We want to sell small film crews a complete light: an LED Fresnel lamp with barn doors, on its own folding film stand, about 3,000 sets a year. They work in flats and offices, often alone, out of an estate car. The spigot has to go from 1.55 m or lower up to at least 2.7 m. Packed, no piece may be longer than 1.35 m, and the legs must fold flat. In use the feet have to fit a 1.05 m circle, and the whole set should weigh 15 kg at most. With the spigot at about 1.7 m it mustn't tip on a 5 degree slope. Crews sandbag stands at full height anyway.

The stand will also carry other people's heads, so rate it for 9 kg centred on the spigot. The lamp has to drop onto a standard 5/8 in (15.875 mm) spigot, and the base has to accept a standard 1 1/8 in (28.575 mm) stand pin. I want at least 60 W of LED, adjustable from warm to cool white, on no more than 100 W from 230 V. It needs spot to flood by hand, full pan, and 45 degrees of tilt below level with the doors on. The doors must stay where they're put. Add 5-pin DMX in and through, and a locking mains inlet.

Aim for a factory cost of about €450 a set. How and where things get made is up to you.

The designer's answer:

**Loads on a tall, light stand**

I design for 100 N on the spigot, a little over the 9 kg asked. The stand itself adds about 65 N. The worst case for the base is a pull that puts all 165 N on the longest leg's foot, 500 mm out. That gives 165 × 0.5 = 83 N m at the column. For the spigot I let a badly balanced head sit 50 mm off centre, which is 5 N m.

**Reaching 2.7 m from a 1.35 m package**

A single riser is the cheapest column. To reach 2.7 m it needs an outer tube of about 1.23 m, and the closed column is then about 1.4 m long, which is too much. Three risers would pack shorter but add another tube, collar and handle. I use two, each with 810 mm of stroke, in steel tubes of 35, 30 and 25 mm with 1.2 mm walls. The spigot's tip goes from 1,380 to 3,000 mm.

Standing on its base, the closed stand is still 1,380 mm tall, so the column must come off. It ends in a hollow 1 1/8 in pin, 90 mm long, and packs at 1,194 mm. A knob in the base locks into a waist in this pin. The waist is 25 mm across with an 18 mm bore, and 83 N m stresses it to 74 MPa, about a third of the steel's yield.

**Holding a riser without denting it**

A screw straight onto a 1.2 mm wall would dent it. Instead, an M8 stud pushes a zinc pad, 14 by 26 mm and shaped to the tube. At 2 N m on the handle the stud presses with 2 / (0.2 × 0.008) = 1,250 N. Pad and collar both grip, so at a friction of 0.15 the lock holds 2 × 0.15 × 1,250 = 375 N. The lower lock carries about 120 N. The risers are black chromed, because paint would rub off under the pad.

Acetal half-shells on each riser's foot centre it and stop it at the collar. At full height 112 mm of guidance remains, from the shells' lower end to the collar's top.

**Three legs that fold into one plane**

Equal legs on one hub are simple, but they can't lie in one plane. I stack three hubs, 48 mm apart, on a common spindle. The legs reach 403, 460 and 500 mm, so they nest. The top hub is clamped and the other two swing.

A clamp knob on each swinging hub would be slow to use. Each has a 6 mm tooth instead, which sits in a notch of the hub above when the leg is open or folded. A spring inside the spindle holds the teeth in with 6.1 N/mm × 11 mm = 67 N. Pulling a leg down 8 mm frees it. The spindle's 29 mm bore is also the socket for the column.

The legs are 25 mm tube with a 2.5 mm wall. The three weigh 2.2 kg, which is useful ballast near the floor. With all the weight on the tall leg's foot, the stress at its socket is 165 × 440 / 906 = 80 MPa.

**Hanging and aiming the head**

A receiver fits over the 5/8 in spigot, and a wing knob locks the pan. Above it, a bent aluminium yoke holds the lamp on two trunnions. Taking the doors off moves the centre of mass, so fixed pivots would suit only one state. The pivot blocks therefore slide 38 mm along rails. A lever clamps the tilt through a friction disc, and disc springs on the far side keep some drag when it is loose. Keyed washers turn with the lamp, so tilting can't undo the lever.

The rear handle stands only 18 mm deep. With the lamp slid fully back, a handle deep enough for fingers would strike the yoke's crossbar. Even this one then meets the head of the yoke's centre screw if the lamp is tipped past straight up.

**Spot, flood and heat**

Moving the lens would carry the doors with it. I move the LED instead, with its heat sink and fan, on two 8 mm rods. A rack and pinion gives 60 mm of travel. The LED then lies 126 to 66 mm behind a 175 mm lens of 125 mm focal length: spot at the far end, flood at the near one.

The LED takes 17 V × 4 A = 68 W, and its two whites are to be pulsed in turn, so that they never add up. A 24 V, 108 W supply feeds it through the control board, whose driver circuit is still to be designed. Air enters through the floor of the electronics box. A partition and a duct send most of it through the fins and the fan before it reaches the rear grille. At a third of the fan's rated 64 m³/h, the air would warm by about 10 K if all 68 W became heat.

**Doors that stay put**

Four sheet doors hang on a steel frame that turns in three claws. A top latch, drawn back 15 mm, lets the frame out. At each hinge a spring presses leaf against frame with about 150 N. I expect some 150 N mm of drag, against about 55 from a wide leaf's weight.

**Making 3,000 sets for the money**

The cost aim decides the barrel. Die-casting a 200 mm long housing takes a large die. An extrusion has its screw ports and partition grooves in the section, and is then only sawn, drilled, tapped and coated. Side rails, pivot blocks, claws and heat sink follow much the same route.

Hubs, collars, front ring and lens barrel are shapes that no section gives, so they are die-cast with draft and then bored or drilled. One swing hub serves twice, and all legs share one tube and one bend radius, 55 mm. Pins and trunnions are turned. Doors and frame are laser-cut and bent. The rear cap, handle, box and duct are injection moulded with 2.5 mm walls.

Lens, LED, mixing dome, fan, supply, sockets, display, tilt lever, warning labels and fasteners are bought.

**Order of assembly**

- Weld the pins into their tubes, then paint or plate. Fit bumpers, collars with pads and warning labels, and guide shells, and nest the tubes. Then clamp the collars and screw in the handles.
- Stack hubs and legs on the spindle, then fit washer, spring and seats from below.
- Build the focus carriage on the front ring's rods and slide it into the barrel. Add nose, lens and claws, then the doors and latch, then the rear parts and rails.
- Wire the box, connect it while it hangs just below the barrel, and screw it on.
- Fit yoke and trunnions, then set column, head and base together.

**Check against the brief**

- Spigot height: met, 1,380 to 3,000 mm, where 1,550 and 2,700 were asked.
- Packed length: met, 1,194 mm for the column, the longest piece, against 1,350. The legs fold into one plane.
- Footprint: met, about 940 mm over the feet, inside the 1,050 mm circle.
- 9 kg load: to be tested. The leg's 80 MPa is about a third of its steel's 235 MPa yield, and 5 N m puts only 28 MPa on the spigot's 12.5 mm neck with its 6 mm bore. But the sums don't cover every joint, such as the collars' clamps, and these have to be worked out before release.
- Mass: met. I aimed for 11.2 kg; stand and lamp together come to nearer 13 kg, still under 15.
- 5 degree slope: to be tested. The nearest tipping edge is 215 mm from the column, and I estimate about 9 degrees with the spigot at 1.75 m. At full height it is about 6, so it needs the sandbag.
- LED power: missed for now. The module is rated at 68 W, but the driver that feeds it 4 A at 17 V from the 24 V supply has to be worked out first.
- Mains power: to be tested. I expect 90 W, as long as the firmware never drives both whites at once.
- White adjustment: missed for now. The LED has both whites and the panel has its dials; the driver and the firmware that pulse the whites in turn are still to come.
- Spot to flood: met, 60 mm of LED travel by a side knob.
- Pan: met, all round.
- Tilt: missed with the bottom door folded far back, as the door then strikes sooner. With that door about 50 degrees out from the beam, the lamp reaches 53 degrees down. Without doors it points straight down. Before release, each door hinge needs a stop that ends the leaf's opening before it can strike at 45 degrees down, but still clear of the flood beam. The doors will then no longer fold right back. The frame can also bring a side door to the bottom, and the lamp slides 38 mm, so the stop's angle has to be worked out for all these positions. Its shape must still let the wide doors shut over the side ones. The model doesn't have these stops yet.
- Doors stay put: to be tested. The drag should hold them at rest, but a hard jolt can move a leaf. If normal handling does so, the hinge springs must press harder.
- Spigot, base socket and locking inlet: met. The spigot is 15.875 mm across, the base's 29 mm bore takes a 28.575 mm pin, and the powerCON inlet locks with a turn.
- DMX: sockets met, remote control missed for now. Both 5-pin sockets are fitted, but the board's receiver circuit and the firmware have still to be worked out.
- Cost: not costed. Parts, tooling and assembly still have to be priced against the €450. The extruded housing, shared hub and leg tooling, and bought electronics serve it.

One danger and one trade-off remain. A freed riser falls unless it is held; the O-rings spare the metal, not fingers. A laminated vinyl label, 76 by 24 mm, is therefore wrapped round the back of each collar and gives its warning on both sides: take the riser's weight in one hand before loosening the handle, with fingers clear of the collar's top. A label doesn't stop the fall, so this danger stays open: each riser needs a damper to slow it, which isn't in the model yet. The rear handle is for aiming only, and the lamp is carried by its yoke. I still have to ask the buyer whether that suits the crews.

design.py (build123d, millimetres) builds the pieces and their assembly, and ends with product, the parts list, where each made piece names the folder of its shop programs. Its other words: bodies: what moves as one, the first standing still; joins: how the copies of a body hold; joints: a tree, each at 0 in the pose drawn; stops: copies that meet at the end of a range; couples: gears, screws, belts and cables; followers: pushed along until they touch; springs: their two ends; cables: drawn only; order: each copy with the way it comes from, and how far; show: about six seconds of the product at work; carries: the load of its use; yearly: how many are made in a year; spec: the ratings, loads, sizes and flows of such a product. Part 1 of 4:

FILE: design.py
"""LED Fresnel lamp with barn doors on a C-stand with a detachable turtle base."""
from math import atan, cos, degrees, hypot, radians, sin, sqrt, tan

from build123d import *


# ---- Base
LEG_D, LEG_WALL, LEG_BEND_R, LEG_SLOPE = 25, 2.5, 55, 60  # the heavy wall is the stand's ballast
LEG_REACH = {"low": 403, "middle": 460, "tall": 500}
LEG_SPREAD = 120
FOOT_H, FOOT_STEM = 10, 18
HUB_D, HUB_BORE, HUB_BELOW, HUB_ABOVE, STACK_Z = 46, 34.9, 26, 22, 132  # below and above the leg's axis
HUB_H = HUB_BELOW + HUB_ABOVE
LEG_Z = {name: STACK_Z + HUB_BELOW + k * HUB_H for k, name in enumerate(LEG_REACH)}
BASE_TOP = STACK_Z + 3 * HUB_H
SOCKET_FLOOR, SOCKET_END, SOCKET_D, SOCKET_BORE = 28, 60, 34.5, 25.25
WELL_D = 22
LEG_BOLT_X, LEG_BOLT_SEAT, BOLT_BOSS_D = 42, 18, 14
EAR_X, EAR_T, EAR_BOLT_X, EAR_BOLT_SEAT, EAR_SLIT, TOP_BOLT_Z = 36, 16, 28, 10.5, (2, 6.4), -7
TOOTH_AT, TOOTH_W, TOOTH_H, TOOTH_FLANK, TOOTH_PLAY, LEG_PULL = 145, 12, 6, 5, 0.1, 8  # locks a swing hub in the hub above, open or folded
KNOB_Z, KNOB_BOSS_D, KNOB_BOSS_X = 11, 18, 40
SPINDLE_TUBE, SPINDLE_D, SPINDLE_BORE, SPINDLE_Z = 35, 34.8, 29, 66  # cold-drawn precision tube; its bore is the 1 1/8 in junior socket
# A spring in the spindle holds the teeth in their notches with 67 N; its upper seat's pin carries the stack washer through two slots
STACK_WASHER_T, SEAT_D, SEAT_L, SEAT_PIN_D, SEAT_PIN_LS, SLOT_W = 2.5, 28, 15, 4, (35, 45), 5
SEAT_PIN_PLAY = 0.3  # the lower pin grips the spindle's walls only, and passes freely through its seat
SEAT_ZS = (SPINDLE_Z + SEAT_L / 2, STACK_Z - STACK_WASHER_T - SEAT_PIN_D / 2)
LEG_SPRING = (2.5, 26, 5, 50, SEAT_ZS[1] - SEAT_ZS[0] - SEAT_L)  # wire, outside, coils, free and fitted length

# ---- Column
OUTER_D, MIDDLE_D, TOP_D, TUBE_WALL = 35, 30, 25, 1.2
JUNIOR_D, JUNIOR_L, WAIST_D, WAIST_W = 28.575, 90, 25, 12  # 1 1/8 in junior pin
PIN_FLANGE_D, PIN_FLANGE_T, PLUG_L, PLUG_PLAY, WELD_STEP = 38, 3, 25, 0.25, 4  # each pin is butt-welded to its tube and dressed flush
# Both pins are hollow: at the weld their wall is within three times the tube's, and the tube vents and drains through them.
BOTTOM_PIN_BORES = (22, 18, 28)  # in the tip, through the waist and in the plug
TOP_PIN_VENT, TOP_PIN_BORE, TOP_PIN_BORE_Z = 6, 18, 5
BABY_D, BABY_L, NECK_D, NECK_W, NECK_Z = 15.875, 42, 12.5, 12, 19  # 5/8 in baby pin
PIN_RINGS = [(31, 3), (25, 4), (29, 3), (24, 4)]  # diameter and height, upward
PIN_SHOULDER = sum(h for _, h in PIN_RINGS)
COLLAR_Z, COLLAR_H, COLLAR_SEAT, COLLAR_TURN = 1182, 68, 36, -38
BUMPER_T, BUMPER_STRETCH = 3, 1  # an O-ring on each riser takes the blow if it is let drop
COLLAR_WALL, COLLAR_BLOCK_W, HANDLE_Z, HANDLE_BOSS_D, HANDLE_BOSS_L = 3.5, 22, 49, 16, 20
PINCH_X, PINCH_Z, PINCH_SEAT, PINCH_BOSS_D, PINCH_EAR_T = 10.5, 16, 10.5, 11, 14  # the bolt that shuts a collar on its tube, from the tube's surface
PAD_W, PAD_BELOW, PAD_ABOVE, PAD_BACK, PAD_WEB, PAD_CUP_D, PAD_EASE = 14, 10, 16, 5.5, 3, 8.5, 0.2
PAD_PEG_D, PAD_PEG_L, PAD_PEG_Z = 3, 4.5, 12.5
LABEL_L, LABEL_H, LABEL_T, LABEL_Z = 76, 24, 0.2, 12.5  # the warning round each collar's back
SHELL_L, SHELL_PLAY, SHELL_GAP, PEG_D, PEG_L = 80, 0.2, 1.5, 8, 2
STROKE, MIDDLE_OUT, TOP_OUT = 810, 191, 180  # 3 m at full height
OUTER_Z = BASE_TOP + PIN_FLANGE_T + WELD_STEP
OUTER_L = COLLAR_Z + COLLAR_SEAT - OUTER_Z
MIDDLE_L = STROKE + SHELL_L + COLLAR_H + BUMPER_T
TOP_L = MIDDLE_L - COLLAR_SEAT - WELD_STEP
UPPER_COLLAR_Z = COLLAR_Z + COLLAR_H + BUMPER_T + MIDDLE_OUT
TOP_PIN_Z = UPPER_COLLAR_Z + COLLAR_H + BUMPER_T + TOP_OUT
# Grips: length, width at the hub and at the tips, wing's underside and top, neck diameter and end, stud, recess over it
T_HANDLE = (68, 25, 10, 0, 10, 16, -9, 8, 5)
BASE_KNOB = (57, 21, 13, -1, 15, 15, -11, 8, 13)
WING_KNOB = (40, 20, 9, -2, 8, 13, -8, 6, 5)
GRIP_WALL, HANDLE_STUD, KNOB_STUD, WING_STUD = 2.5, 35, 45, 25

# ---- Yoke
PAN, TILT, WING_TURN, FRAME_ROLL = 27, 8, 220, -2.5
RECEIVER_BORE, RECEIVER_DEPTH, RECEIVER_BODY, RECEIVER_NECK_D, RECEIVER_H = 16, 44, 41, 22, 59  # socket for the 5/8 in baby pin
SPIGOT_D, SPIGOT_L, BOSS_D, BOSS_H = 18, 8, 48, 19
YOKE_W, YOKE_T, YOKE_HALF, YOKE_R, YOKE_GROOVE = 35, 8, 120, 56, (3, 1.5)
PIVOT_H, PIVOT_DROP, YOKE_PAST, PIVOT_HOLE = 214, 24, 14, 14
CAP_W, CAP_UP, CAP_DOWN, CAP_T = 42, 26, 31, 3
DISC_T, BLOCK_L, BLOCK_H, BLOCK_T, BLOCK_TOP, BLOCK_LOCK_Z = 3, 40, 64, 22, 22, 10
WASHER_T, YOKE_WASHER_T, KEYED_D, KEYED_T = 1.6, 2, 24, 3
JOURNAL_D, TRUNNION_FLATS, TRUNNION_ROOT, TRUNNION_STUD, TRUNNION_RELIEF = 13.8, 11, 16, 18, (6.2, 2)
DRAG_SPRING = (20, 10.2, 0.8, 1.05)  # outside, bore, thickness, fitted height: the far nut sets a pair to 570 N, a drag of 3.5 N m
YOKE_Z = TOP_PIN_Z + PIN_SHOULDER + RECEIVER_H + BOSS_H

# ---- Lamp: x along the beam, from the pivots; z from the lens axis
WALL, BARREL_WALL = 2.5, 2
BARREL_R, BARREL_REAR, BARREL_FRONT, BODY_HALF, SEAM_Z = 82, -128, 72, 70, -60
TONGUE_IN, TONGUE_OUT, TONGUE_Z, RIB_Y, RIB_H = 62, 67.2, -71, 74, 12
PORTS, PORT_R = [(y, z) for y in (-72.5, 72.5) for z in (-22, 22)], 5  # screw ports along the barrel
VENT_X, VENT_D, VENT_ANGLES = -77, 7, (30, 39.5, 49, 58.5)
BOX_SCREW_X, BOX_SCREW_Z, BOX_SCREW_SEAT = (-100, 22), -66, 70.5
EARTH_X, EARTH_WASHER_T, TAG_T, TAG_BARREL = -60, 0.5, 0.75, 3.3
RAIL_Y, RAIL_H = 87, 60
STRIP_FROM, STRIP_TO, STRIP_H, STRIP_T, STRIP_FOOT, STRIP_PLAY = -82, 68, 36, 7, (28, 3), 0.3  # a T-section, on which the pivot block slides
BALANCE, STRIP_SCREW_HEAD = 38, 9.5  # the lamp slides back until its weight lies on the pivots; the strip's two screws end the travel
STRIP_SCREW_X = (-(BLOCK_L + STRIP_SCREW_HEAD) / 2, BALANCE + (BLOCK_L + STRIP_SCREW_HEAD) / 2)
REAR_X, SKIRT_Z, GRILLE_R, GRILLE_PITCH = -140, -84, 66, 4.4
HANDLE_X, HANDLE_WAIST, HANDLE_SEAT = -158, 34, -150
RING_R, RING_FRONT, RING_T, APRON_Z, LIGHT_R, RACK_GATE, OPENING_DRAFT = 84, 89, 3, -110, 50, (16, 80), 3
NOSE_R, FLANGE_X, FLANGE_R, NOSE_FRONT, CHEEK_X = 85, 136, 100, 146, 118
GATE_FLAT = 99.3  # under the bottom claw
LENS_D, LENS_T = 175, 4.8  # 7 in Fresnel lens
GASKET_W, GASKET_T, GASKET_SQUEEZED = 5, 4, 2.7
CLAW_W, CLAW_R, CLAW_T, CLAW_FOOT, CLAW_REACH, CLAW_SCREWS = 30, 100.5, 3, (84, 6), 95, [(-8, 94), (8, 94)]
LATCH_W, LATCH_REAR, LATCH_TIP, LATCH_UNDER, LATCH_TOP, LATCH_TRAVEL = 32, 106, 168.5, 86, 106.5, 15  # 12 longer than its cheeks, for a stock shoulder screw
LATCH_Z, LATCH_SCREW_L, LATCH_SPRING = 94, 25, (0.6, 8.4, 6, 28, 22)  # the latch slides on a shoulder screw, round which its spring lies
FRAME_X, FRAME_T, FRAME_IN, TAB_W, TAB_RELIEF = 165, 1.5, 81, 26, 2
FELT_W, FELT_L, FELT_T, FELT_SQUEEZED = 5, 12, 4, 3.5  # in each claw; it holds the door frame where it is turned
HINGE_X, HINGE_R, HINGE_PIN_D, HINGE_CORNER_R, HINGE_TAIL = 186, 90, 4, 8, 8
EYE_R, TAB_EYE_R, EYE_ARC, KNUCKLE_FROM, KNUCKLE_TO, LEAF_T = 2.1, 1.98, 270, 18, 70, 1
SPRING_L, TAB_YS = 2 * KNUCKLE_FROM - TAB_W, (KNUCKLE_FROM - TAB_W, KNUCKLE_FROM)
HINGE_SPRING = (1.4, 7.2, 3.5, 12.6, SPRING_L)  # beside each tab; it rubs the leaf on the frame with 150 N
LEAF_STOP, LEAF_FLARE = 3.7, 6  # the edge between the knuckles stops a shut leaf on its tab
SIDE_LEAF = [(48, 76), (137, 45)]  # from the pin, half width
SIDE_SLOTS = (9, 50, 20, 2.5)  # from the pin, from the middle, length, width
WIDE_ROOT, WIDE_CREASE, WIDE_LEAF = 22, 28, [(0, 92), (70, 144), (106, 144)]
DOORS = {"top door": (0, 60), "near door": (90, 10), "bottom door": (180, 49), "far door": (270, 50)}  # roll, opening

ROD_D, ROD_Y, ROD_FROM, ROD_TO, ROD_BOSS_D, FOCUS_TRAVEL = 8, 58, -136.5, RING_FRONT, 14, 60
SINK_L, SINK_CORE_R, SINK_R, FINS, FIN_T, BUSH_D, BUSH_L = 70, 22, 50, 24, 1.6, 12, 12
SINK_X = BARREL_FRONT - FOCUS_TRAVEL / 2
DUCT_T, DUCT_GAP, DUCT_L, DUCT_THROAT = 2.5, 1, 48, 76
PARTITION_Z, PARTITION_T, PARTITION_FRONT, PARTITION_HALF, PARTITION_SLOT = -56.5, 1.5, 3, 64, (-92, 7)  # the slot's end and width
STOP_X, STOP_D, STOP_L, CROSS_PIN_D = BARREL_FRONT - FOCUS_TRAVEL - SINK_L - DUCT_T, 16, 8, 2.5
FAN_S, FAN_T, FAN_FLANGE, FAN_PITCH, LED_S, LED_T, LED_PAD_T, LED_SCREW_Z = 80, 25, 4, 71.5, 46, 2, 0.2, 19
DOME_D, DOME_H, DOME_WALL = 32, 14, 1.5
CLIP_D, CLIP_T, CLIP_REACH = 5, 1.2, 10
FAN_HOLES = [(y * FAN_PITCH / 2, z * FAN_PITCH / 2) for y in (-1, 1) for z in (-1, 1)]
MODULE, TEETH, BACKLASH, PINION_W, PINION_HUB_D, PINION_HUB_L = 1.5, 18, 0.2, 8, 16, 10
FOCUS_X, FOCUS_Z, SHAFT_D, SHAFT_SEAT = 55, -90, 8, 73
PITCH_R = MODULE * TEETH / 2
RACK_S, RACK_FROM, RACK_TO, RACK_GAPS, RACK_SCREW_X = 10, -62, 58, range(-9, 9), (-54, -36)
RACK_Z = FOCUS_Z + PITCH_R
RACK_TOP = RACK_Z - MODULE + RACK_S
FOCUS_KNOB_D, FOCUS_KNOB_H, KNOB_GAP, SHAFT_IN = 46, 30, 1, 20
# The focus brake: four disc springs between the box's wall and an E-clip draw the shaft's collar onto a friction washer with 115 N.
BRAKE_SPRING, BRAKE_DISC_T, E_CLIP_GROOVE, SPOT_DEPTH = (16, 8.2, 0.4, 0.7), 1.5, (7, 1), 1

# ---- Electronics box
BOX_REAR, BOX_FRONT, BOX_FLOOR, HOOD_X, BOX_CHAMFER, DRAFT = -90, 87, -152, -104, 7, 1
HOOD_END = BARREL_REAR + 0.4
BRAKE_SEAT = BODY_HALF - WALL - WASHER_T - (SEAM_Z - FOCUS_Z + 8) * tan(radians(DRAFT))
E_CLIP_Z = 4 * BRAKE_SPRING[3] - BRAKE_SEAT
FASCIA = Location(Plane((0, -BODY_HALF, SEAM_Z), x_dir=(1, 0, 0), z_dir=(0, -1, -tan(radians(DRAFT)))))
BACK = Location(Plane((BOX_REAR, 0, SEAM_Z), x_dir=(0, -1, 0), z_dir=(-1, 0, -tan(radians(DRAFT)))))
FASCIA_RIM, DISPLAY_AT, DISPLAY_VIEW, DISPLAY_SIZE, WINDOW_T = (-24, -46, 114, 58), (-1, -31), (62, 16), (66, 24), 1
DISPLAY_FOOT, DISPLAY_PINS_Y = 2.5, 10
DIALS_AT = [(-54 + 35 * k, -59) for k in range(3)]
KEYS_AT, LAMPS_AT = [(-36.5, -66), (-1.5, -66)], [(-42, -23), (-42, -36)]
SWITCH_AT, SWITCH_HOLE, SWITCH_KEY, ROCKER_BALL, ROCKER_TIP = (-54, -37.5), 20.2, (2, 1), 16.6, 10  # the key, wide and high
SOCKETS_AT = [Pos(x, -64) * Rot(0, 0, turn) for x, turn in ((-52, 0), (-17, 0), (13, 0), (43, 90))]  # mains, DMX in, DMX through, fuse
D_HOLE, D_SCREWS, D_FLANGE = 24, [(-9.5, 12), (9.5, -12)], (26, 31, 3)  # the D-size cut-out of XLR and powerCON sockets
SOCKET_DEPTH, SOCKET_TAG_L = 21, 5
BOARD_AT, BOARD_SIZE, BOARD_R, BOARD_T, BOARD_GAP = (-11, -46), (112, 62), 3, 1.6, 10
BOARD_HOLES, STANDOFF_FLATS, SUNK_HEAD_D = [(x, y) for x in (-52, 52) for y in (-23, 23)], 5.5, 6.72  # four standoffs carry the board
POT_PINS, POT_LUGS, KEY_PINS = [(2.5 * k, -7.5) for k in (-1, 0, 1)], [(-4.8, 0), (4.8, 0)], [(x, y) for x in (-3.25, 3.25) for y in (-2.25, 2.25)]
LEAD_L, LEAD_HOLE, LUG_SLOT, POT_PANEL = 3.5, 1.1, (1.3, 2.2), 1.6
PLUGS_AT = {"led": (-25, 24.5), "supply": (-25, 13), "sensor": (-40, 26), "fan": (30, -2.5), "dmx": (44, -2.5)}  # on the board
SUPPLY_AT, SUPPLY_SIZE, SUPPLY_RISE = (14, 12.5), (129, 97, 30), 11
CRADLES, CRADLE_ARM, CRADLE_RIB, CRADLE_LIP = [(x, y) for x in (-58, 58) for y in (-42, 42)], 12.5, 1.6, 3  # crossed ribs under the supply's corners
STRAP_W, STRAP_T, STRAP_FOOT, STRAP_NUT_Y, CLINCH_HOLE = 20, 1.5, 15, 40.5, 5.4  # holds the supply down in its cradles
TERMINALS_X, TERMINALS_YS, TERMINAL_Z, TERMINAL_PITCH = 47.5, (-46.25, 21.75), 17, 9.5

LOW = (Align.CENTER, Align.CENTER, Align.MIN)
CUT = Mode.SUBTRACT
X, Y, Z = Vector(1, 0, 0), Vector(0, 1, 0), Vector(0, 0, 1)
PITCH = {3: 0.5, 4: 0.7, 5: 0.8, 6: 1, 8: 1.25, 10: 1.5}
TAP_DRILL = {3: 2.5, 4: 3.3, 5: 4.2, 6: 5, 8: 6.8, 10: 8.5}
BUTTON_HEADS = {3: (5.7, 1.65, 2), 4: (7.6, 2.2, 2.5), 5: (STRIP_SCREW_HEAD, 2.75, 3), 6: (10.5, 3.3, 4)}  # ISO 7380: diameter, height, key


# ---- Features
def post(at, along, d, length, draft=0, mode=Mode.ADD):
    """A round boss or hole that narrows by its draft."""
    with Locations(Plane(at, z_dir=along)):
        if draft:
            Cone(d / 2, d / 2 - length * tan(radians(draft)), length, align=LOW, mode=mode)
        else:
            Cylinder(d / 2, length, align=LOW, mode=mode)


def block(xs, ys, zs, mode=Mode.ADD):
    with Locations((sum(xs) / 2, sum(ys) / 2, sum(zs) / 2)):
        Box(*(abs(b - a) for a, b in (xs, ys, zs)), mode=mode)


def hole(at, along, d, depth):
    return {"at": list(at), "along": list(along), "d": d, "depth": depth}


def tapped(at, along, size, depth):
    return hole(at, along, TAP_DRILL[size], depth + 2 * PITCH[size]) | {"tap": size, "tap_depth": depth}


def drill(holes):
    for h in holes:
        post(h["at"], h["along"], h.get("ream", h["d"]), h["depth"], mode=CUT)
        if "tap" in h:
            post(h["at"], h["along"], h["tap"], h["tap_depth"], mode=CUT)
        if "countersink" in h:
            post(h["at"], h["along"], h["countersink"], h["countersink"] / 2 - 1, 45, CUT)


def radial(angle):
    return Vector(cos(radians(angle)), sin(radians(angle)), 0)


def turned(outline):
    """The solid of an outline of (diameter, z) about the z axis."""
    with BuildPart() as piece:
        with BuildSketch(Plane.XZ):
            Polygon(*[(d / 2, z) for d, z in outline], align=None)
        revolve(axis=Axis.Z)
    return piece.part


def tube(d, bore, length, holes=()):
    with BuildPart() as piece:
        Cylinder(d / 2, length, align=LOW)
        Cylinder(bore / 2, length, align=LOW, mode=CUT)
        drill(holes)
    return piece.part


def sector(r0, r1, z0, z1, start, arc):
    with BuildPart() as piece:
        with BuildSketch(Plane.XZ.rotated((0, 0, start))):
            Polygon((r0, z0), (r1, z0), (r1, z1), (r0, z1), align=None)
        revolve(axis=Axis.Z, revolution_arc=arc)
    return piece.part


def fold(centre, r, t, ys, start, arc):
    """A bend in sheet about a line along y through (x, z); angles run from +x toward +z."""
    return Pos(centre[0], 0, centre[1]) * Rot(90, 0, 0) * sector(r, r + t, -ys[1], -ys[0], start, arc)


def mirrored(half):
    return [(x, -y) for x, y in half] + half[::-1]


def make_spring(sizes):
    wire_d, d, _, _, fitted = sizes
    return tube(d, d - 2 * wire_d, fitted)


# ---- Base
LEG_HOLES = [hole((LEG_BOLT_X, s * LEG_D / 2, 0), -s * Y, 6.2, 4) for s in (-1, 1)]


def leg_lengths(name):
    """The straights before and after the bend."""
    back = LEG_BEND_R * tan(radians(LEG_SLOPE / 2))
    knee = LEG_REACH[name] - LEG_Z[name] / tan(radians(LEG_SLOPE))
    return knee - back - SOCKET_FLOOR, LEG_Z[name] / sin(radians(LEG_SLOPE)) - FOOT_H - back


def make_leg(name):
    level, shin = leg_lengths(name)
    with BuildPart() as leg:
        with BuildLine(Plane.XZ):
            Line((SOCKET_FLOOR, 0), (SOCKET_FLOOR + level, 0))
            knee = JernArc((SOCKET_FLOOR + level, 0), (1, 0), LEG_BEND_R, -LEG_SLOPE)
            PolarLine(knee @ 1, shin, -LEG_SLOPE)
        with BuildSketch(Plane.YZ.offset(SOCKET_FLOOR)):
            Circle(LEG_D / 2)
            Circle(LEG_D / 2 - LEG_WALL, mode=CUT)
        sweep()
        drill(LEG_HOLES)
    return leg.part


def foot_room():
    with BuildPart() as room:
        post((0, 0, FOOT_STEM), -Z, 16, 2 * FOOT_STEM, 1)
        split(bisect_by=Plane((0, 0, 4.5 - FOOT_H), z_dir=(cos(radians(LEG_SLOPE)), 0, sin(radians(LEG_SLOPE)))))
    return room.part


def make_foot():
    with BuildPart() as foot:
        post((0, 0, 0), -Z, LEG_D, 2 * FOOT_H, 1)
        split(bisect_by=Plane((0, 0, -FOOT_H), z_dir=(cos(radians(LEG_SLOPE)), 0, sin(radians(LEG_SLOPE)))))
        post((0, 0, 0), Z, LEG_D - 2 * LEG_WALL + 0.6, FOOT_STEM, 1)
        add(foot_room(), mode=CUT)
    return foot.part


def bolt_holes(ear_z):
    return [hole((LEG_BOLT_X, LEG_BOLT_SEAT, 0), -Y, 6.2, 2 * LEG_BOLT_SEAT), hole((-EAR_BOLT_X, EAR_BOLT_SEAT, ear_z), -Y, 6.6, 2 * EAR_BOLT_SEAT)]


SWING_HOLES = bolt_holes(0)
TOP_HUB_HOLES = bolt_holes(TOP_BOLT_Z) + [tapped((-KNOB_BOSS_X, 0, KNOB_Z), X, 8, 26)]
TOP_SLIT_Z = KNOB_Z - KNOB_BOSS_D / 2 - 1.5


def hub_tooth(z, angle, play=0):
    """An arch across the hub's wall; its flanks are too steep to ride out of the notch."""
    half, high = TOOTH_W / 2 + play, TOOTH_H + 5 * play
    with BuildPart() as tooth:
        with BuildSketch(Plane(radial(angle) * 13 + Z * z, x_dir=radial(angle + 90), z_dir=radial(angle))) as arch:
            Trapezoid(2 * half, high, 90 - TOOTH_FLANK, align=(Align.CENTER, Align.MIN))
            fillet(arch.vertices().group_by(Axis.Y)[-1], 2.5)
        extrude(amount=HUB_D / 2 - 12)
    return tooth.part


def hub_notches():
    return [hub_tooth(-HUB_BELOW, TOOTH_AT + turn, TOOTH_PLAY) for turn in (0, LEG_SPREAD)]

def socket_well():
    """Cores the socket down to the barrel's wall."""
    with BuildPart() as well:
        post((SOCKET_FLOOR + 1, 0, 0), -X, WELL_D, 10, 3)
        Cylinder(HUB_D / 2 - 1, HUB_H, mode=CUT)
    return well.part

def hub_body(ear, bolt_z):
    """The casting before its bores: barrel, leg socket, ear and bolt bosses."""
    with BuildPart() as hub:
        post((0, 0, -HUB_BELOW), Z, HUB_D, HUB_H)
        chamfer(hub.edges().filter_by(GeomType.CIRCLE), 0.5)
        post((0, 0, 0), X, SOCKET_D, SOCKET_END, 1)
        fillet(hub.edges().filter_by(GeomType.BSPLINE), 2)
        fillet(hub.edges().group_by(Axis.X)[-1], 1)
        add(hub_notches(), mode=CUT)
        with BuildSketch(Plane.XZ) as lobe:
            Polygon(*ear, align=None)
            fillet(lobe.vertices().filter_by(lambda v: v.X < -HUB_D / 2), 12)
        extrude(amount=EAR_T / 2, both=True, taper=3)
        for s in (-1, 1):
            post((LEG_BOLT_X, 0, 0), s * Y, BOLT_BOSS_D + 2, LEG_BOLT_SEAT, 4)
            post((-EAR_BOLT_X, 0, bolt_z), s * Y, BOLT_BOSS_D, EAR_BOLT_SEAT, 3)
    return hub.part


def swing_hub_body():
    with BuildPart() as hub:
        add(hub_body([(-15, 21), (-EAR_X - 1, 9), (-EAR_X - 1, -9), (-15, -20)], 0))
        with BuildPart():
            post((0, 0, HUB_ABOVE), Z, HUB_D - 1.2, TOOTH_H + 1, 3)
            add(hub_tooth(HUB_ABOVE, TOOTH_AT), mode=Mode.INTERSECT)
    return hub.part


def ear_slit(bore, top):
    with BuildPart() as slit:
        with BuildSketch(Plane.XY):
            Polygon(*mirrored([(-bore / 2 + 2, EAR_SLIT[0] / 2), (-bore / 2 - 23, EAR_SLIT[1] / 2)]), align=None)
        extrude(amount=HUB_H, both=True)
        split(bisect_by=Plane((-bore / 2, 0, top), z_dir=(tan(radians(3)), 0, 1)), keep=Keep.BOTTOM)
    return slit.part


def top_hub_body():
    with BuildPart() as hub:
        add(hub_body([(-15, KNOB_Z + 4), (-EAR_X - 2, KNOB_Z + 4), (-EAR_X + 1, -14), (-15, -20)], TOP_BOLT_Z))
        post((0, 0, KNOB_Z), -X, KNOB_BOSS_D + 1, KNOB_BOSS_X, 1)
    return hub.part


def bored_hub(body, holes):
    with BuildPart() as hub:
        add(body)
        post((0, 0, -HUB_H), Z, HUB_BORE, 2 * HUB_H, mode=CUT)
        post((SOCKET_FLOOR, 0, 0), X, SOCKET_BORE, SOCKET_END, mode=CUT)
        drill(holes)
    return hub.part


def make_swing_hub():
    return bored_hub(swing_hub_body() - [ear_slit(HUB_BORE, HUB_ABOVE), socket_well()], SWING_HOLES)


def make_top_hub():
    return bored_hub(top_hub_body() - [ear_slit(HUB_BORE, TOP_SLIT_Z), socket_well()], TOP_HUB_HOLES)


SPINDLE_L = BASE_TOP - SPINDLE_Z
SPINDLE_HOLES = [hole((s * SPINDLE_D / 2, 0, SEAT_L / 2), -s * X, SEAT_PIN_D, 5) for s in (-1, 1)] + [hole((-SPINDLE_D / 2, 0, LEG_Z["tall"] + KNOB_Z - SPINDLE_Z), X, 9.5, 6)]
SLOT_ZS = [SEAT_ZS[1] - SPINDLE_Z + z for z in ((SLOT_W - SEAT_PIN_D) / 2 - LEG_PULL, 1.5)]  # the centres of its ends


def grooved(body, grooves):
    with BuildPart() as piece:
        add(body)
        for d, z, width in grooves:
            add(Pos(0, 0, z) * tube(100, d, width), mode=CUT)
    return piece.part


def make_spindle():
    with BuildPart() as spindle:
        add(tube(SPINDLE_D, SPINDLE_BORE, SPINDLE_L))
        chamfer(spindle.edges().filter_by(GeomType.CIRCLE).group_by(SortBy.RADIUS)[-1], 0.8)
        with BuildSketch(Plane.YZ):
            SlotCenterPoint((0, sum(SLOT_ZS) / 2), (0, SLOT_ZS[1]), SLOT_W)
        extrude(amount=SPINDLE_D, both=True, mode=CUT)
        drill(SPINDLE_HOLES)
    return spindle.part


def seat_holes(play):
    return [hole((0, -SEAT_D / 2, 0), Y, SEAT_PIN_D + play, SEAT_D + 1)]


def make_spring_seat(play):
    with BuildPart() as seat:
        Cylinder(SEAT_D / 2, SEAT_L)
        drill(seat_holes(play))
    return seat.part


def grip_room(length, width, tip, under, top, *_):
    """A pocket under each wing."""
    root, end = width / 2 - 2, length / 2 - GRIP_WALL
    half = lambda x: width / 2 - (width - tip) * x / length - GRIP_WALL + 0.4
    with BuildPart() as room:
        with BuildSketch(Plane.XY.offset(under)) as pocket:
            Polygon(*mirrored([(root, half(root)), (end, half(end))]), align=None)
            fillet(pocket.vertices(), 2)
        extrude(amount=top - under - GRIP_WALL, taper=3)
        fillet(room.edges().group_by(Axis.Z)[-1], 0.8)
        mirror(about=Plane.YZ)
    return room.part


def grip_outline(length, width, tip):
    with BuildSketch() as outline:
        Polygon(*mirrored([(-length / 2, tip / 2), (0, width / 2 + 0.5), (length / 2, tip / 2)]), align=None)
        fillet(outline.vertices().filter_by(lambda v: abs(v.X) > 1), 0.45 * tip)
        fillet(outline.vertices().filter_by(lambda v: abs(v.X) < 1), width / 2)
    return outline.sketch


def make_grip(sizes):
    """A winged grip, cast or moulded over the head of a hexagon bolt."""
    length, width, tip, under, top, neck_d, neck_end, stud, recess = sizes
    with BuildPart() as grip:
        extrude(Pos(0, 0, under) * grip_outline(length, width, tip), top - under, taper=3)
        fillet(grip.edges().group_by(Axis.Z)[-1], 2)
        add(grip_room(*sizes), mode=CUT)
        post((0, 0, under), -Z, neck_d + 1, under - neck_end, 3)
        add(make_hex_bolt(stud, 30), mode=CUT)
        post((0, 0, top), -Z, recess, top - 3, 3, CUT)  # left by the pin that holds the bolt
    return grip.part


# ---- Column
def plug(tube_d, flange_z, way):
    """A pin's outline from the end inside the tube to the flange."""
    d = tube_d - 2 * TUBE_WALL - PLUG_PLAY
    return [(across, flange_z + way * z) for across, z in ((d - 1.5, PLUG_L), (d, PLUG_L - 2), (d, WELD_STEP), (tube_d, WELD_STEP), (tube_d, 0))]


BOTTOM_PIN_TIP = [(JUNIOR_D - 4, -JUNIOR_L), (JUNIOR_D, 2 - JUNIOR_L), (JUNIOR_D, 0), (PIN_FLANGE_D - 1, 0), (PIN_FLANGE_D, 0.5), (PIN_FLANGE_D, PIN_FLANGE_T - 0.5)]
BOTTOM_PIN_PLUG = [*plug(OUTER_D, PIN_FLANGE_T, 1), (PIN_FLANGE_D - 1, PIN_FLANGE_T)]
WAIST = (WAIST_D, KNOB_Z - HUB_ABOVE - WAIST_W / 2, WAIST_W)
TIP_BORE_Z, PLUG_BORE_Z, BOTTOM_PIN_TOP = WAIST[1] - 5, PIN_FLANGE_T + 1, PIN_FLANGE_T + PLUG_L


def drill_step(d, z, pilot):
    """A drilled bore that ends at z, and the drill's cone up to a smaller bore."""
    return [(d, z), (pilot, z + (d - pilot) / 2 * tan(radians(20)))]


def make_bottom_pin():
    tip, waist, mouth = BOTTOM_PIN_BORES
    inside = [(tip, -JUNIOR_L), *drill_step(tip, TIP_BORE_Z, waist), (waist, PLUG_BORE_Z), (mouth, PLUG_BORE_Z), (mouth, BOTTOM_PIN_TOP)]
    return grooved(turned([*BOTTOM_PIN_TIP, *BOTTOM_PIN_PLUG[::-1], *inside[::-1]]), [WAIST])


(RING_1, H_1), (RING_GAP, H_2), (RING_2, H_3), (SHOULDER_D, _) = PIN_RINGS
TOP_PIN_H = PIN_SHOULDER + BABY_L
TOP_PIN_TIP = [(BABY_D - 2, TOP_PIN_H), (BABY_D, TOP_PIN_H - 1), (BABY_D, PIN_SHOULDER), (SHOULDER_D - 1, PIN_SHOULDER), (SHOULDER_D, PIN_SHOULDER - 0.5),
               (SHOULDER_D, H_1 + H_2 + H_3), (RING_2 - 2, H_1 + H_2 + H_3), (RING_2, H_1 + H_2 + H_3 - 1), (RING_2, H_1), (RING_1, H_1 - 1), (RING_1, 1)]
TOP_PIN_PLUG = [*plug(TOP_D, 0, -1), (RING_1 - 2, 0)]
TOP_PIN_GROOVES = [(NECK_D, PIN_SHOULDER + NECK_Z - NECK_W / 2, NECK_W), (RING_GAP, H_1, H_2)]


def make_top_pin():
    inside = [(TOP_PIN_BORE, -PLUG_L), *drill_step(TOP_PIN_BORE, TOP_PIN_BORE_Z, TOP_PIN_VENT), (TOP_PIN_VENT, TOP_PIN_H)]
    return grooved(turned([*TOP_PIN_PLUG, *TOP_PIN_TIP[::-1], *inside[::-1]]), TOP_PIN_GROOVES)


def peg_holes(d):
    return [hole((0, s * d / 2, SHELL_L / 2), -s * Y, PEG_D, 4) for s in (-1, 1)]


TUBES = {"outer": (OUTER_D, OUTER_L, []), "middle": (MIDDLE_D, MIDDLE_L, peg_holes(MIDDLE_D)), "top": (TOP_D, TOP_L, peg_holes(TOP_D))}


def make_column_tube(name):
    d, length, holes = TUBES[name]
    return tube(d, d - 2 * TUBE_WALL, length, holes)


def make_guide_shell(tube_d, riser_d):
    """Half a sleeve on a riser's foot: it centres the riser, and stops it at the collar."""
    with BuildPart() as shell:
        add(tube(tube_d - 2 * (TUBE_WALL + SHELL_PLAY), riser_d, SHELL_L))
        split(bisect_by=Plane.XZ.offset(-SHELL_GAP), keep=Keep.BOTTOM)
        with BuildPart():
            post((0, riser_d / 2 + 0.2, SHELL_L / 2), -Y, PEG_D - 0.3, PEG_L + 0.2)
            add(Pos(0, 0, 1) * tube(100, riser_d + 1, SHELL_L), mode=CUT)
    return shell.part


def collar_holes(tube_d, riser_d):
    return [tapped((riser_d / 2 + HANDLE_BOSS_L, 0, HANDLE_Z), -X, 8, 17), hole((tube_d / 2 + PINCH_X, PINCH_SEAT, PINCH_Z), -Y, 5.5, 2 * PINCH_SEAT),
            hole((riser_d / 2 + PAD_BACK + 5, 0, HANDLE_Z + PAD_PEG_Z), -X, PAD_PEG_D + 1, 5)]


def pad_pocket(riser_d):
    with BuildPart() as pocket:
        with BuildSketch(Plane.XY.offset(COLLAR_H)):
            with Locations((riser_d / 2 - 0.5, 0)):
                RectangleRounded(2 * PAD_BACK + 3.6, PAD_W + 2.2, 2)
        extrude(amount=HANDLE_Z - PAD_BELOW - 0.5 - COLLAR_H, taper=2)
        fillet(pocket.edges().group_by(Axis.Z)[0], 0.6)
    return pocket.part


def collar_body(tube_d, riser_d):
    low, high = tube_d + 2 * COLLAR_WALL, riser_d + 2 * COLLAR_WALL + 1
    front = riser_d / 2 + PAD_BACK + 5
    with BuildPart() as collar:
        add(turned([(0, 0), (low + 1, 0), (low + 2, 1), (low + 2, 9), (low, 11), (low, COLLAR_SEAT + 2), (high, COLLAR_SEAT + 4), (high, COLLAR_H - 6),
                    (high + 2, COLLAR_H - 4), (high + 2, COLLAR_H - 1), (high + 1, COLLAR_H), (0, COLLAR_H)]))
        with BuildSketch(Plane.XZ) as cheek:
            Polygon((8, 2), (low / 2 + 1.5, 2), (low / 2 + 1.5, PINCH_Z + 12), (front, COLLAR_SEAT + 3), (front, COLLAR_H - 0.5), (8, COLLAR_H - 0.5), align=None)
            fillet(cheek.vertices(), 2)
        extrude(amount=COLLAR_BLOCK_W / 2, both=True, taper=2)
        post((0, 0, HANDLE_Z), X, HANDLE_BOSS_D + 2, riser_d / 2 + HANDLE_BOSS_L, 2)
        with BuildSketch(Plane.XZ) as ear:
            with Locations((10, 5)):
                Rectangle(tube_d / 2 + PINCH_X - 3.2, COLLAR_SEAT - 8, align=(Align.MIN, Align.MIN))
            fillet(ear.vertices().group_by(Axis.X)[-1], 8)
        extrude(amount=PINCH_EAR_T / 2, both=True, taper=3)
        for s in (-1, 1):
            post((tube_d / 2 + PINCH_X, 0, PINCH_Z), s * Y, PINCH_BOSS_D + 1, PINCH_SEAT, 3)
    return collar.part


def collar_bores(tube_d, riser_d):
    return tube_d + 0.1, riser_d + 0.3


def collar_slit(tube_d):
    return Rot(0, 0, 180) * ear_slit(tube_d, COLLAR_SEAT - 1)


def make_collar(tube_d, riser_d):
    seat, guide = collar_bores(tube_d, riser_d)
    with BuildPart() as collar:
        add(collar_body(tube_d, riser_d))
        Cylinder(seat / 2, COLLAR_SEAT, align=LOW, mode=CUT)
        Cylinder(guide / 2, COLLAR_H, align=LOW, mode=CUT)
        add([pad_pocket(riser_d), collar_slit(tube_d)], mode=CUT)
        drill(collar_holes(tube_d, riser_d))
    return collar.part


def make_warning_label(tube_d):
    """As wrapped round the collar's back; it is printed twice, once for each side."""
    r = tube_d / 2 + COLLAR_WALL
    arc = degrees(LABEL_L / r)
    return sector(r, r + LABEL_T, LABEL_Z, LABEL_Z + LABEL_H, 180 - arc / 2, arc)


def pad_seat(riser_d):
    return Pos(-PAD_EASE / 2, 0, 0) * Cylinder((riser_d + PAD_EASE) / 2, 3 * PAD_ABOVE, mode=Mode.PRIVATE)


def make_brake_pad(riser_d):
    """A shoe of the riser's radius; the stud's tip sits in its cup, and with the riser in place its peg keeps it in the collar."""
    with BuildPart() as pad:
        with BuildSketch(Plane.YZ.offset(riser_d / 2 - 3)):
            with Locations((0, (PAD_ABOVE - PAD_BELOW) / 2)):
                RectangleRounded(PAD_W, PAD_ABOVE + PAD_BELOW, 2)
        extrude(amount=PAD_BACK + 3, taper=2)
        add(pad_seat(riser_d), mode=CUT)
        post((riser_d / 2 + PAD_BACK, 0, 0), -X, PAD_CUP_D + 0.3, PAD_BACK - PAD_WEB, 4, CUT)
        post((riser_d / 2 + PAD_BACK, 0, PAD_PEG_Z), X, PAD_PEG_D, PAD_PEG_L, 2)
    return pad.part


# ---- Yoke
RECEIVER_TOP = RECEIVER_H + SPIGOT_L
RECEIVER_NECK = [(SPIGOT_D - 1, RECEIVER_TOP), (SPIGOT_D, RECEIVER_TOP - 0.5), (SPIGOT_D, RECEIVER_H), (RECEIVER_NECK_D, RECEIVER_H),
                 (RECEIVER_NECK_D, RECEIVER_BODY + 2), (JUNIOR_D, RECEIVER_BODY - 1)]
RECEIVER_MOUTH = [(JUNIOR_D - 2, 0), (JUNIOR_D, 1)]
RECEIVER_HOLES = [tapped((JUNIOR_D / 2, 0, NECK_Z), -X, 6, 10)]


def make_receiver():
    """Takes the 5/8 in baby pin; its outside fits a 1 1/8 in junior socket."""
    with BuildPart() as receiver:
        add(turned([(RECEIVER_BORE, 0), *RECEIVER_MOUTH, *RECEIVER_NECK[::-1], (10, RECEIVER_TOP), (10, RECEIVER_DEPTH + 3 * tan(radians(20))), (RECEIVER_BORE, RECEIVER_DEPTH)]))
        drill(RECEIVER_HOLES)
    return receiver.part


BOSS_HOLE, BOSS_SEAT = 10.5, SPIGOT_D + 0.1


def make_yoke_boss():
    return turned([(BOSS_SEAT, 0), (BOSS_D - 2, 0), (BOSS_D, 1), (BOSS_D, BOSS_H), (BOSS_HOLE, BOSS_H), (BOSS_HOLE, SPIGOT_L + 1), (BOSS_SEAT, SPIGOT_L + 1)])


YOKE_HOLES = [hole((0, 0, YOKE_T), -Z, BOSS_HOLE, YOKE_T + 1)] + [hole((0, s * (YOKE_HALF - YOKE_T), PIVOT_H), s * Y, PIVOT_HOLE, YOKE_T + 1) for s in (-1, 1)]


def yoke_section():
    """x points to the inside of the U."""
    with BuildSketch() as section:
        RectangleRounded(YOKE_T, YOKE_W, 1.5)
        with Locations((-YOKE_T / 2, 0)):
            RectangleRounded(2 * YOKE_GROOVE[1], YOKE_GROOVE[0], 0.6, mode=CUT)
    return section.sketch


def make_yoke():
    y, top = YOKE_HALF - YOKE_T / 2, PIVOT_H + YOKE_PAST
    with BuildPart() as yoke:
        with BuildLine(Plane.YZ):
            FilletPolyline((-y, top), (-y, YOKE_T / 2), (y, YOKE_T / 2), (y, top), radius=YOKE_R - YOKE_T / 2)
        with BuildSketch(Plane((0, -y, top), x_dir=Y, z_dir=-Z)):
            add(yoke_section())
        sweep()
        drill(YOKE_HOLES)
    return yoke.part


def cap_room():
    with BuildPart() as room:
        with BuildSketch(Plane.XY.offset(0.5 - YOKE_T)):
            with Locations((0, CAP_UP - CAP_T - 40)):
                RectangleRounded(YOKE_W + 1.2, 80, 9)
        extrude(amount=YOKE_T - 0.5, taper=3)
        fillet(room.edges().group_by(Axis.Z)[-1], 1)
    return room.part


def make_yoke_cap():
    """Covers the end of a yoke arm, whose outer face lies on z = 0."""
    with BuildPart() as cap:
        with BuildSketch(Plane.XY.offset(0.5 - YOKE_T)) as outline:
            with Locations((0, (CAP_UP - CAP_DOWN) / 2)):
                Rectangle(CAP_W, CAP_UP + CAP_DOWN)
            fillet(outline.vertices().group_by(Axis.Y)[-1], 12)
        extrude(amount=YOKE_T - 0.5 + CAP_T, taper=3)
        fillet(cap.edges().group_by(Axis.Z)[-1], 2)
        add(cap_room(), mode=CUT)
        post((0, 0, CAP_T), -Z, PIVOT_HOLE + 0.6, CAP_T, 4, CUT)
    return cap.part


BLOCK_HOLES = [tapped((0, -PIVOT_DROP, BLOCK_T), -Z, 8, BLOCK_T + 3), tapped((0, BLOCK_LOCK_Z, BLOCK_T), -Z, 6, BLOCK_T - STRIP_T + 2)]


def block_section():
    """Hooks behind the strip's head, against which a set screw draws it; y counts from the side rail."""
    with BuildSketch() as section:
        with Locations((BLOCK_TOP - BLOCK_H / 2, (BLOCK_T + STRIP_PLAY) / 2)):
            RectangleRounded(BLOCK_H, BLOCK_T - STRIP_PLAY, 2)
        Rectangle(STRIP_FOOT[0] + 2 * STRIP_PLAY, 2 * STRIP_T, mode=CUT)
        with Locations((0, STRIP_FOOT[1])):
            Rectangle(STRIP_H + 2 * STRIP_PLAY, STRIP_T - STRIP_FOOT[1] + STRIP_PLAY, align=(Align.CENTER, Align.MIN), mode=CUT)
        fillet(section.vertices().filter_by(lambda v: abs(v.X) < STRIP_H / 2 + 1), 0.4)
    return section.sketch


def make_pivot_block():
    with BuildPart() as pivot:
        extrude(Plane.YZ * block_section(), BLOCK_L / 2, both=True)
        drill(BLOCK_HOLES)
    return pivot.part


FLATS_FROM = DISC_T + YOKE_T + 0.5
JOURNAL_L = DISC_T + YOKE_T + CAP_T + KEYED_T - 0.8
TRUNNION_END = JOURNAL_L + TRUNNION_STUD
TRUNNION_OUTER = [(8, TRUNNION_END), (10, TRUNNION_END - 1), (10, JOURNAL_L), (JOURNAL_D - 0.6, JOURNAL_L), (JOURNAL_D, JOURNAL_L - 0.3)]
TRUNNION_INNER = [(6.4, -TRUNNION_ROOT), (8, 0.8 - TRUNNION_ROOT), (8, 0), (JOURNAL_D, 0)]
TRUNNION_GROOVE = (TRUNNION_RELIEF[0], -TRUNNION_RELIEF[1], TRUNNION_RELIEF[1])


def make_trunnion():
    """Seats on the pivot block and turns in the yoke. Its flats carry the keyed washer along, so that tilting can't undo the lever or the nut."""
    with BuildPart() as trunnion:
        add(turned([(0, -TRUNNION_ROOT), *TRUNNION_INNER, *TRUNNION_OUTER[::-1], (0, TRUNNION_END)]))
        for s in (-1, 1):
            block((-JOURNAL_D, JOURNAL_D), (s * TRUNNION_FLATS / 2, s * JOURNAL_D), (FLATS_FROM, JOURNAL_L), CUT)
    return grooved(trunnion.part, [TRUNNION_GROOVE])


def keyed_outline():
    with BuildSketch() as outline:
        Circle(KEYED_D / 2)
        with BuildSketch(mode=CUT):
            Circle(JOURNAL_D / 2 + 0.15)
            Rectangle(KEYED_D, TRUNNION_FLATS + 0.2, mode=Mode.INTERSECT)
    return outline.sketch


def make_keyed_washer():
    with BuildPart() as washer:
        extrude(keyed_outline(), KEYED_T)
    return washer.part


# ---- Lamp housing
def barrel_section():
    with BuildSketch() as section:
        for wall, mode in ((0, Mode.ADD), (BARREL_WALL, CUT)):
            Circle(BARREL_R - wall, mode=mode)
            with Locations((0, SEAM_Z)):
                Rectangle(2 * (BODY_HALF - wall), -2 * SEAM_Z, mode=mode)
        with Locations((0, SEAM_Z)):
            Rectangle(2 * BARREL_R, BARREL_R, align=(Align.CENTER, Align.MAX), mode=CUT)
        for s in (-1, 1):
            Polygon(*[(s * y, z) for y, z in [(TONGUE_IN, TONGUE_Z), (TONGUE_OUT, TONGUE_Z), (TONGUE_OUT, SEAM_Z), (BODY_HALF - 1, SEAM_Z),
                                              (BODY_HALF - 1, SEAM_Z + 13), (TONGUE_IN, SEAM_Z + 7.5)][::s]], align=None)
            with Locations((s * (RIB_Y + 3.5), 0)):
                Rectangle(7, RIB_H)
        with Locations(*PORTS):
            Circle(PORT_R)
        with Locations((0, PARTITION_Z + PARTITION_T / 2)):  # grooves for the partition
            RectangleRounded(2 * PARTITION_HALF + 1, PARTITION_T + 0.4, 0.4, mode=CUT)
        fillet(section.vertices().filter_by(lambda v: hypot(v.X, v.Y) < BARREL_R - 1 and v.Y > -35), 1)
    return section.sketch

def vent(angle):
    way = Vector(0, sin(radians(angle)), cos(radians(angle)))
    return hole(X * VENT_X + way * BARREL_R, -way, VENT_D, 4)

BARREL_HOLES = ([tapped((x, y, z), way, 4, 12) for x, way in ((BARREL_REAR, X), (BARREL_FRONT, -X)) for y, z in PORTS]
                + [tapped((x, s * BARREL_R, 0), -s * Y, 5, 10) for x in STRIP_SCREW_X for s in (-1, 1)]
                + [tapped((x, s * TONGUE_OUT, BOX_SCREW_Z), -s * Y, 4, 7) for x in BOX_SCREW_X for s in (-1, 1)]
                + [tapped((EARTH_X, TONGUE_OUT, BOX_SCREW_Z), -Y, 4, 7)]
                + [vent(s * a) for a in VENT_ANGLES for s in (-1, 1)])


def make_barrel():
    with BuildPart() as barrel:
        extrude(Plane.YZ.offset(BARREL_REAR) * barrel_section(), BARREL_FRONT - BARREL_REAR, X)
        drill(BARREL_HOLES)
    return barrel.part


def rail_section():
    with BuildSketch() as section:
        with Locations((RAIL_Y - 10, 0)):
            RectangleRounded(20, RAIL_H, 2)
        with Locations(*[(RAIL_Y - WALL - 10, s * (RAIL_H / 4 + 1.5)) for s in (-1, 1)]):
            RectangleRounded(20, RAIL_H / 2 - 8, 1, mode=CUT)
        Circle(BARREL_R, mode=CUT)
    return section.sketch


RAIL_HOLES = [hole((x, RAIL_Y, 0), -Y, 5.5, 6) for x in STRIP_SCREW_X]
RAIL_L = BARREL_FRONT - REAR_X


def make_side_rail():
    with BuildPart() as rail:
        extrude(Plane.YZ.offset(REAR_X) * rail_section(), RAIL_L, X)
        drill(RAIL_HOLES)
    return rail.part


def strip_section():
    with BuildSketch() as section:
        RectangleRounded(STRIP_FOOT[0], STRIP_T, 0.4, align=(Align.CENTER, Align.MIN))
        with Locations((0, STRIP_FOOT[1])):
            RectangleRounded(STRIP_H, STRIP_T - STRIP_FOOT[1], 0.8, align=(Align.CENTER, Align.MIN))
        fillet(section.vertices().filter_by(lambda v: abs(abs(v.X) - STRIP_FOOT[0] / 2) + abs(v.Y - STRIP_FOOT[1]) < 0.01), 0.4)
    return section.sketch


STRIP_HOLES = [hole((x, 0, STRIP_T), -Z, 5.5, STRIP_T + 1) for x in STRIP_SCREW_X]


def make_rail_plate():
    with BuildPart() as plate:
        extrude(Plane.YZ.offset(STRIP_FROM) * strip_section(), STRIP_TO - STRIP_FROM, X)
        drill(STRIP_HOLES)
    return plate.part


def keyhole(x, length, r, floor, inset, draft):
    """The housing's outline, round above and square below, drawn from x with draft."""
    with BuildPart() as body:
        with BuildSketch(Plane.YZ.offset(x)) as outline:
            Circle(r - inset)
            with Locations((0, floor + inset)):
                RectangleRounded(2 * (BODY_HALF - inset), -floor, 8 - inset, align=(Align.CENTER, Align.MIN))
            fillet(outline.vertices().filter_by(lambda v: -60 < v.Y < -20), 10 + inset)
        extrude(amount=length, taper=draft)
    return body.part


def rear_cap_room():
    with BuildPart() as room:
        add(keyhole(BARREL_REAR, REAR_X + WALL - BARREL_REAR, BARREL_R, SKIRT_Z - 1, WALL, 2))
        fillet(room.edges().group_by(Axis.X)[0], 2)
    return room.part


def make_rear_cap():
    with BuildPart() as cap:
        add(keyhole(BARREL_REAR, REAR_X - BARREL_REAR, BARREL_R, SKIRT_Z - 1, 0, 2))
        fillet(cap.edges().group_by(Axis.X)[0], 4)
        add(rear_cap_room(), mode=CUT)
        with BuildSketch(Plane.YZ.offset(REAR_X)):
            with Locations(*[(0, s * k * GRILLE_PITCH) for k in range(3, 15) for s in (-1, 1)]):
                Rectangle(2 * GRILLE_R, GRILLE_PITCH / 2)
            Circle(GRILLE_R - 2, mode=Mode.INTERSECT)
            Rectangle(2, 2 * GRILLE_R, mode=CUT)
        extrude(amount=WALL, mode=CUT)
        with BuildSketch(Plane.YZ.offset(REAR_X)):  # seam round the grille
            Circle(GRILLE_R + 1.2)
            Circle(GRILLE_R, mode=CUT)
        extrude(amount=0.6, mode=CUT)
        for y, z in PORTS:
            post((REAR_X + 1.5, y, z), X, 9, BARREL_REAR - REAR_X - 1.5, 1.5)
            post((BARREL_REAR, y, z), -X, 4.9, BARREL_REAR - REAR_X, 1, CUT)
        for y, play in ((-ROD_Y, 0.3), (ROD_Y, 0.9)):  # sockets for the guide rods
            post((REAR_X + 1.5, y, 0), X, ROD_BOSS_D - 1, 14, 1)
            post((REAR_X + 15.5, y, 0), -X, ROD_D + play, 13, 0.5, CUT)
    return cap.part


def handle_outline(inset):
    with BuildSketch() as outline:
        half = [(RAIL_Y - inset, RAIL_H / 2 - inset), (64 + inset / 3, RAIL_H / 2 - inset), (44 + inset / 3, HANDLE_WAIST / 2 - inset)]
        Polygon(*mirrored([(-y, z) for y, z in half] + half[::-1]), align=None)
        fillet(outline.vertices().filter_by(lambda v: abs(v.X) < 50), 25 + inset)
        fillet(outline.vertices().filter_by(lambda v: abs(v.Y) > RAIL_H / 2 - inset - 0.1), 4.5 - inset)
    return outline.sketch


def handle_room():
    with BuildPart() as room:
        extrude(Plane.YZ.offset(REAR_X) * handle_outline(WALL), REAR_X - HANDLE_X - WALL, -X, taper=2)
        with BuildSketch(Plane.XY):  # gap over the grille
            Polygon(*mirrored([(REAR_X, 64), (REAR_X - 8, 54)]), align=None)
        extrude(amount=RAIL_H, both=True)
    return room.part


def make_rear_handle():
    """Lies close over the grille, and is held by its edges to aim the lamp, which is carried by its yoke."""
    with BuildPart() as handle:
        extrude(Plane.YZ.offset(REAR_X) * handle_outline(0), REAR_X - HANDLE_X, -X, taper=2)
        fillet(handle.edges().group_by(Axis.X)[0], 3)
        add(handle_room(), mode=CUT)
        for y, z in PORTS:
            post((HANDLE_X + 2, y, z), X, 12.4, HANDLE_SEAT - HANDLE_X + 0.5, 1)
            post((HANDLE_SEAT, y, z), X, 9, REAR_X - HANDLE_SEAT, 1.5)
            post((HANDLE_X, y, z), X, 7.8, HANDLE_SEAT - HANDLE_X, 1, CUT)
            post((REAR_X, y, z), -X, 4.8, REAR_X - HANDLE_SEAT, 1, CUT)
    return handle.part


def light_opening(x):
    """Passes the light and the rack through a cast wall whose front lies at x; it narrows rearward by its draft."""
    with BuildPart() as opening:
        with BuildSketch(Plane.YZ.offset(x)):
            with Locations((0, -RACK_GATE[1])):
                RectangleRounded(*RACK_GATE, 2, align=(Align.CENTER, Align.MIN))
        extrude(amount=-RING_T, taper=OPENING_DRAFT)
        post((x, 0, 0), -X, 2 * LIGHT_R, RING_T, OPENING_DRAFT)
    return opening.part


RING_L = RING_FRONT - BARREL_FRONT
RING_HOLES = [hole((BARREL_FRONT, s * ROD_Y, 0), X, 7.8, RING_L + 1) | {"ream": ROD_D + 0.03, "countersink": ROD_D + 1} for s in (-1, 1)]


def ring_shell(inset, draft):
    with BuildPart() as shell:
        add(keyhole(BARREL_FRONT, RING_L - inset, RING_R, APRON_Z, inset, draft))
        with BuildSketch(Plane.YZ.offset(BARREL_FRONT)):  # pads in line with the rails
            RectangleRounded(2 * (RAIL_Y - inset), STRIP_H + 2 - 2 * inset, 4.5 - inset)
        extrude(amount=RING_L - inset, taper=draft)
        fillet(shell.edges().group_by(Axis.X)[-1], 1)
    return shell.part


def front_ring_casting():
    with BuildPart() as ring:
        with BuildSketch(Plane.YZ.offset(RING_FRONT - 1)):  # screw bosses, tied to the wall
            for y, z in PORTS:
                SlotCenterPoint((1.1 * y, 1.1 * z), (y, z), 12)
        extrude(amount=1 - RING_L, taper=2.5)
        add(ring_shell(0, 1.5) - ring_shell(RING_T, 2.5))
        add(ring_shell(0, 1.5), mode=Mode.INTERSECT)
        add(light_opening(RING_FRONT), mode=CUT)
        for y, z in PORTS:
            post((BARREL_FRONT, y, z), X, 5.9, RING_L, 2.4, CUT)
        for s in (-1, 1):
            post((RING_FRONT - 1, s * ROD_Y, 0), -X, ROD_BOSS_D + 1.5, RING_L - 1, 2.5)
            post((BARREL_FRONT, s * ROD_Y, 0), X, ROD_D - 1, RING_L, 2.5, CUT)
    return ring.part


def make_front_ring():
    with BuildPart() as ring:
        add(front_ring_casting())
        drill(RING_HOLES)
    return ring.part


LENS_SEAT = FLANGE_X + WALL
NOSE_REAR_R = NOSE_R - 1.3


def nose_room():
    seat = LENS_D + 0.6
    with BuildPart() as room:
        add(Rot(0, 90, 0) * turned([(0, RING_FRONT + RING_T), (2 * (NOSE_REAR_R - RING_T), RING_FRONT + RING_T), (2 * (NOSE_R - RING_T), LENS_SEAT),
                                    (seat, LENS_SEAT), (seat + 1, NOSE_FRONT), (0, NOSE_FRONT)]))
        fillet(room.edges().filter_by(GeomType.CIRCLE).sort_by(Axis.X)[0], 1)
    return room.part
